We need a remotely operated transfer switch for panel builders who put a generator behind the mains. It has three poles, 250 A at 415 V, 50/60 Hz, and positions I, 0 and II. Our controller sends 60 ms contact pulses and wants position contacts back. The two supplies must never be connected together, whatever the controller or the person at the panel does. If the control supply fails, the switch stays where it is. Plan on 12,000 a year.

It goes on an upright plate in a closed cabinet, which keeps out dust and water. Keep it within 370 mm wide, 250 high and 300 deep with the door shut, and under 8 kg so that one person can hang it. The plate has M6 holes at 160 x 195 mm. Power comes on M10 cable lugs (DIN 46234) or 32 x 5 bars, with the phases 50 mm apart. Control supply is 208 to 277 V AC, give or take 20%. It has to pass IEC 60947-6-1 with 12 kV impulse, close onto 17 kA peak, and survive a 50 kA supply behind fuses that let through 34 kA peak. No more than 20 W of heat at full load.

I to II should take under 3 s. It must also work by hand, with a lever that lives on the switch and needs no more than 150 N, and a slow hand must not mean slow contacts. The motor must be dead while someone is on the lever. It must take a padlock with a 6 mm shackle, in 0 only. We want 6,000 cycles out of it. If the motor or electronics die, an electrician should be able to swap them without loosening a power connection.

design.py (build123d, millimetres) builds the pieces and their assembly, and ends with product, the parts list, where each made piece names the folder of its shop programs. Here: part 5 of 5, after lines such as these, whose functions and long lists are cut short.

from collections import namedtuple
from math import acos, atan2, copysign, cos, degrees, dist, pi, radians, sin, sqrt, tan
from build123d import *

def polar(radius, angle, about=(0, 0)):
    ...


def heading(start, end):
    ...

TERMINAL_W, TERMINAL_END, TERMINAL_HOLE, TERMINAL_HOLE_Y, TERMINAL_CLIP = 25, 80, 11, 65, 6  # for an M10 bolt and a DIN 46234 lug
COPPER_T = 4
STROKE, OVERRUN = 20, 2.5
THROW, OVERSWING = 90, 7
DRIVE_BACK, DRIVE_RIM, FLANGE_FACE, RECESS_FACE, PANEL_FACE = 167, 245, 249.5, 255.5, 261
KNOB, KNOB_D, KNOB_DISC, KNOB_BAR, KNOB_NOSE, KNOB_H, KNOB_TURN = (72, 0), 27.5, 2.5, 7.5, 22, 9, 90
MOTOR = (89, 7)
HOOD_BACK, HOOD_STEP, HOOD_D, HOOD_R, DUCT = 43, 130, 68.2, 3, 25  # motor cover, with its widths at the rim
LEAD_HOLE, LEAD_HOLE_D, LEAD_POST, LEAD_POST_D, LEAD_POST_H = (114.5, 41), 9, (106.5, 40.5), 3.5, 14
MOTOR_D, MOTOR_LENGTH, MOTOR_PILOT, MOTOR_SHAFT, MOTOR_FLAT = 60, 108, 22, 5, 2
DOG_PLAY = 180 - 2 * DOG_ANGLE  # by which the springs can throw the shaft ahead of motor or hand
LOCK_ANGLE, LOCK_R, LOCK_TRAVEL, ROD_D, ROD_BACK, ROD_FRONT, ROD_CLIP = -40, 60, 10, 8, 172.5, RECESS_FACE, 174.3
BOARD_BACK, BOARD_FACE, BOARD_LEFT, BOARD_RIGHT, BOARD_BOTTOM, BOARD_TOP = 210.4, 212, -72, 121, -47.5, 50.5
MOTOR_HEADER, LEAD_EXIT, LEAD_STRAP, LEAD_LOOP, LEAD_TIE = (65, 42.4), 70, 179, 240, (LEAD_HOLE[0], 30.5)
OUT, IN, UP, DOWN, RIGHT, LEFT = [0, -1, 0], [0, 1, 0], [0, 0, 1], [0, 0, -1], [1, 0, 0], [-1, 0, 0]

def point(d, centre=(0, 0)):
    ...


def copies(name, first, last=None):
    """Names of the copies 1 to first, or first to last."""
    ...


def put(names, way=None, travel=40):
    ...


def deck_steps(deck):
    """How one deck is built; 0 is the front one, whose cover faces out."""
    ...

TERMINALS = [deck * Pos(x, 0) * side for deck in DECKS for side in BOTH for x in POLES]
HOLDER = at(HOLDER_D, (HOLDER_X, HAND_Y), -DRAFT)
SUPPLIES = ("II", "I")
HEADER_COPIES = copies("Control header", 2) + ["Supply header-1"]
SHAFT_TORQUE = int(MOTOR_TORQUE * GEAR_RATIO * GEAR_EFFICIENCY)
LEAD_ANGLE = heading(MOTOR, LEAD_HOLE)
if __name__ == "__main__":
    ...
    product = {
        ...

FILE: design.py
        # Supplies I and II: 415 V, 250 A, on the upper terminals of the rear and the front deck; the load on the lower ones.
        # Control supply: 166 to 332 V AC, 0.6 A, by the supply plug to the board's 2 A fuse and 12 V converter.
        # Motor: 207 V DC, 0.35 A, from the fuse through the bridge, two relays that reverse and brake it, and a transistor that switches it.
        # Above 230 V the transistor cuts each half-wave short, which holds the motor's voltage and speed.
        # The mode switch feeds that transistor's driver, so the motor is dead on manual.
        # The drive is double-insulated and has no earth: a sleeve covers the 600 V motor leads from inside the motor's grommet to their plug,
        # and they run in the motor cover's duct, tied to plastic only.
        # Control plug 1: volt-free contacts for the three positions and for availability, 250 V 2 A.
        # Control plug 2: five commands, 12 V. The two plugs are coded; switches and lamps are on the board.
        "harnesses": [{
            "name": "Motor leads", "after": "Socket-1",
            "ends": {"motor": {"on": "Motor-1", "by": "lead", "at": point(LEAD_EXIT, polar(MOTOR_D / 2, LEAD_ANGLE, MOTOR)),
                               "out": [cos(radians(LEAD_ANGLE)), 0, sin(radians(LEAD_ANGLE))]},
                     "board": {"board": "Control board-1", "ref": "J4", "fitted_in_place": True}},
            "holds": {"post": {"tie": "Drive base-1", "at": point(LEAD_STRAP, polar(LEAD_POST_D / 2 + 3, heading(LEAD_POST, LEAD_HOLE), LEAD_POST)),
                               "along": OUT},
                      "tie": {"tie": "Control board-1", "at": point(BOARD_FACE + 3, LEAD_TIE), "along": DOWN}},
            "runs": [{"via": ["motor", 120, *[point(d, LEAD_HOLE) for d in (LEAD_EXIT + DUCT, DRIVE_BACK)], "post", 46, point(BOARD_BACK, LEAD_HOLE),
                              "tie", 80, point(LEAD_LOOP, (MOTOR[0], LEAD_TIE[1] - 8)), "board"], "cover": "sleeve"}],
            "wires": [["M+", "board.1", "motor.1", "AWG20 red 600 V", 0.35], ["M-", "board.2", "motor.2", "AWG20 black 600 V", 0.35]]}],
        # Gears, cam, rollers and contacts are greased. Screws in metal take thread-locking compound.
        # Through-bolts and fixing screws are tightened to 1.5 N m, the standoffs' nuts to 4.
        "order": [
            *deck_steps(0), *deck_steps(1),
            # a press shuts the pack, and two keeper pins hold it 1.2 mm short, so that lever and cam go in without load;
            # once the frame is riveted, the first turn of the shaft frees the pins
            {"group": "spring pack", "steps": [
                put("Spring seat-1"), put(copies("Drive spring", 2), DOWN), put(copies("Spring guide", 2), DOWN, 80)]},
            {"group": "lever", "steps": [
                put("Lever plate-2"), put("Roller pin-1", OUT), put("Cam roller-1", OUT), put("Lever plate-1", OUT), put("Tip pin-1", OUT),
                put(copies("Small clip", 2), DOWN, 15), put("@spring pack", UP)]},
            {"group": "front plate", "steps": [
                put("Front plate-1"), put("Bush-1", IN), put(copies("Standoff", 2), OUT), put(copies("Standoff nut", 2), IN)]},
            *[{"group": f"crank {k}", "steps": [put(f"Crank pin-{k}"), put(f"Crank roller-{k}", way), put(f"Crank-{k}", way)]}
              for k, way in ((1, IN), (2, OUT))],
            {"group": "mechanism", "steps": [
                put("Rear plate-1"), put("Bush-2", OUT), put("Stop pin-1", IN), put(copies("Pillar", 3), OUT),
                put("Lever spacer-2", OUT, 60), put("Shaft sleeve-2", OUT, 60), put("@lever", OUT, 60),
                {"put": ["Spring cam-1"], "path": [[2.8, 0, 1], [0, -60, 0]]}, put("Main shaft-1", OUT, 120),
                put("Shaft sleeve-1", OUT, 60), put("Lever spacer-1", OUT), put("@front plate", OUT), put("Shaft clip-2", LEFT)]},
            {"group": "lower case", "steps": [
                put("Lower case-1"), put("Lever holder-1", RIGHT), put(copies("Holder screw", 2), list(-HOLDER.x_axis.direction), 15)]},
            {"group": "hand lever", "steps": [put("Lever bit-1"), put("Hand lever-1", RIGHT)]},
            {"group": "motor", "steps": [put(["Motor-1", "Motor shaft-1"]), put("Motor pinion-1", OUT)]},
            {"group": "first wheel", "steps": [put("Wheel hub-1"), put("First wheel-1", OUT)]},
            {"group": "first gear", "steps": [
                put("First pinion-1"), put("Gear bush-1", IN), put("Gear bush-2", OUT), put("Tolerance ring-1", IN), put("@first wheel", IN)]},
            {"group": "second gear", "steps": [put("Second gear-1"), put("Gear bush-3", IN), put("Gear bush-4", OUT)]},
            {"group": "output wheel", "steps": [put("Output wheel-1"), put("Wheel bush-1", IN)]},
            {"group": "drive shaft", "steps": [put("Coupling-1"), put("Drive shaft-1", OUT), put("Cross pin-1", UP)]},
            {"group": "lid", "steps": [
                put("Gear lid-1"), put("Lock rod-1", OUT, 70), put("Lock spring-1", IN), put("Rod clip-1", DOWN, 15),
                put("Fork-1", OUT, 70), put(copies("Fork washer", 2), OUT), put(copies("Fork screw", 2), OUT),
                put("Lock bolt-1", OUT, 60), put("Lock pin-1", RIGHT, 20)]},
            {"group": "spindle", "steps": [put("Fork crank-1"), put("Mode spindle-1", OUT), put("Detent spring-1", IN), put("Detent ball-1", IN)]},
            {"group": "gearbox", "steps": [
                put("Gear case-1"), put(["Bush-3", *copies("Gear axle", 2), *copies("Lid dowel", 2)], OUT), put("@motor", IN),
                *[put(names, OUT, 80) for names in (copies("Motor screw", 2), "@drive shaft", "@output wheel", "@first gear", "@second gear",
                                                    "@lid", copies("Lid screw", 4), "Dog ring-1", "Clutch spring-1", "@spindle")]]},
            {"group": "board", "steps": [
                put("Control board-1"), *[put([f"Microswitch-{k}", f"Switch plunger-{k}"], OUT) for k in (1, 2, 3)],
                put(["Mode switch-1", "Mode switch plunger-1"], OUT), put(HEADER_COPIES, OUT)]},
            {"group": "front cover", "steps": [
                put("Front cover-1"), put(copies("Insert", 2), OUT), put("Light pipe-1", IN), put("Pipe screw-1", IN, 50),
                put("Shutter-1", IN, 50), put("Shutter keeper-1", IN, 50), put(copies("Keeper screw", 2), IN, 50)]},
            {"group": "drive", "steps": [
                put("Drive base-1"), put("@gearbox", OUT, 220), put(copies("Gearbox screw", 2), IN),
                *[put(names, OUT, 80) for names in ("@board", copies("Board screw", 4) + copies("Post screw", 2), "Cam drum-1",
                                                    "Socket hub-1", "Lock disc-1", "Dial-1", "Socket-1")],
                {"put": ["Socket pin-1"], "path": [[-21, 0, 0], [0, -40, 0]]},  # squeezed in with pin pliers
                *[put(names, OUT, 80) for names in ("Mode cam-1", "Shutter crank-1", copies("Spacer tube", 2), "@front cover")],
                put("Motor cover-1", IN, 130), put(copies("Motor cover screw", 2), IN, 60),
                *[put(names, OUT) for names in ("Knob-1", "Padlock tab-1", "Control cover-1", copies("Cover screw", 2))],
                {"put": ["Knob screw-1"], "path": [[0, 0, -7], [0, -20, 0]]}, put("Lock pin-2", DOWN, 20),
                put("Top cap-1", UP), put(copies("Cap screw", 2), UP)]},
            put("@deck 1"), put("Rating plate-1", OUT), put("Slide-1", IN), put("@mechanism", RIGHT, 80), put(copies("Guide pin", 4), IN),
            put("@crank 1", IN), put("@crank 2", IN), put("Shaft clip-1", LEFT, 20), put("Slide-2", IN),
            put("@deck 2", IN, 60), put(copies("Mounting lug", 4), IN), put(copies("Lug nut", 4), IN),
            put(copies("Bolt washer", 2), OUT), put(copies("Left bolt", 2) + copies("Right bolt", 2), OUT, 170), put(copies("Bolt bung", 2), OUT),
            put(copies("Terminal shroud", 2), OUT, 170), put(copies("Shroud screw", 4), OUT),
            put("Upper case-1", UP, 70), put("@lower case", DOWN, 110), put(copies("Case screw", 2), DOWN, 110), put("@hand lever", RIGHT, 60),
            put("@drive", OUT, 140), put(copies("Fixing washer", 2), OUT), put(copies("Fixing screw", 2), OUT, 110),
            put([*copies("Control plug", 2), "Supply plug-1"], DOWN),
        ],
        "show": [
            {"move": {"socket": DOG_PLAY / 2}, "seconds": 0.3}, {"move": {"socket": 0}, "seconds": 0.3},
            {"move": {"padlock": LOCK_TRAVEL}, "seconds": 0.5}, {"move": {"padlock": 0}, "seconds": 0.4},
            {"move": {"mode knob": -KNOB_TURN}, "seconds": 0.8},
            {"move": {"main shaft": THROW}, "seconds": 1}, {"move": {"main shaft": -THROW}, "seconds": 1.6},
            {"move": {"main shaft": 0}, "seconds": 1}, {"move": {"mode knob": 0}, "seconds": 0.8},
        ],
        "stands": False,
        "mounted": copies("Mounting lug", 4),
        "spec": {
            "size": [328, None, None], "grams": 6700,
            "volts": 415, "amps": 250, "hz": 50, "ka": 17, "bil_kv": 12, "watts_lost": 17.7, "cooling": "AN", "ip": 0,
            "mates": [[f"Terminal-{k + 1}", "lug M10", list((place * Pos(0, TERMINAL_HOLE_Y, COPPER_T / 2)).position), list(place.z_axis.direction)]
                      for k, place in enumerate(TERMINALS)],
            "loads": [{"joint": "main shaft", "newton_metres": 15}],  # 150 N on the hand lever
            "work": [{"drive": "main shaft", "by": "motor", "out": f"carrier {supply}", "travel": STROKE, "newtons": 105, "rated": 1000 * SHAFT_TORQUE}
                     for supply in SUPPLIES],
        },
    }
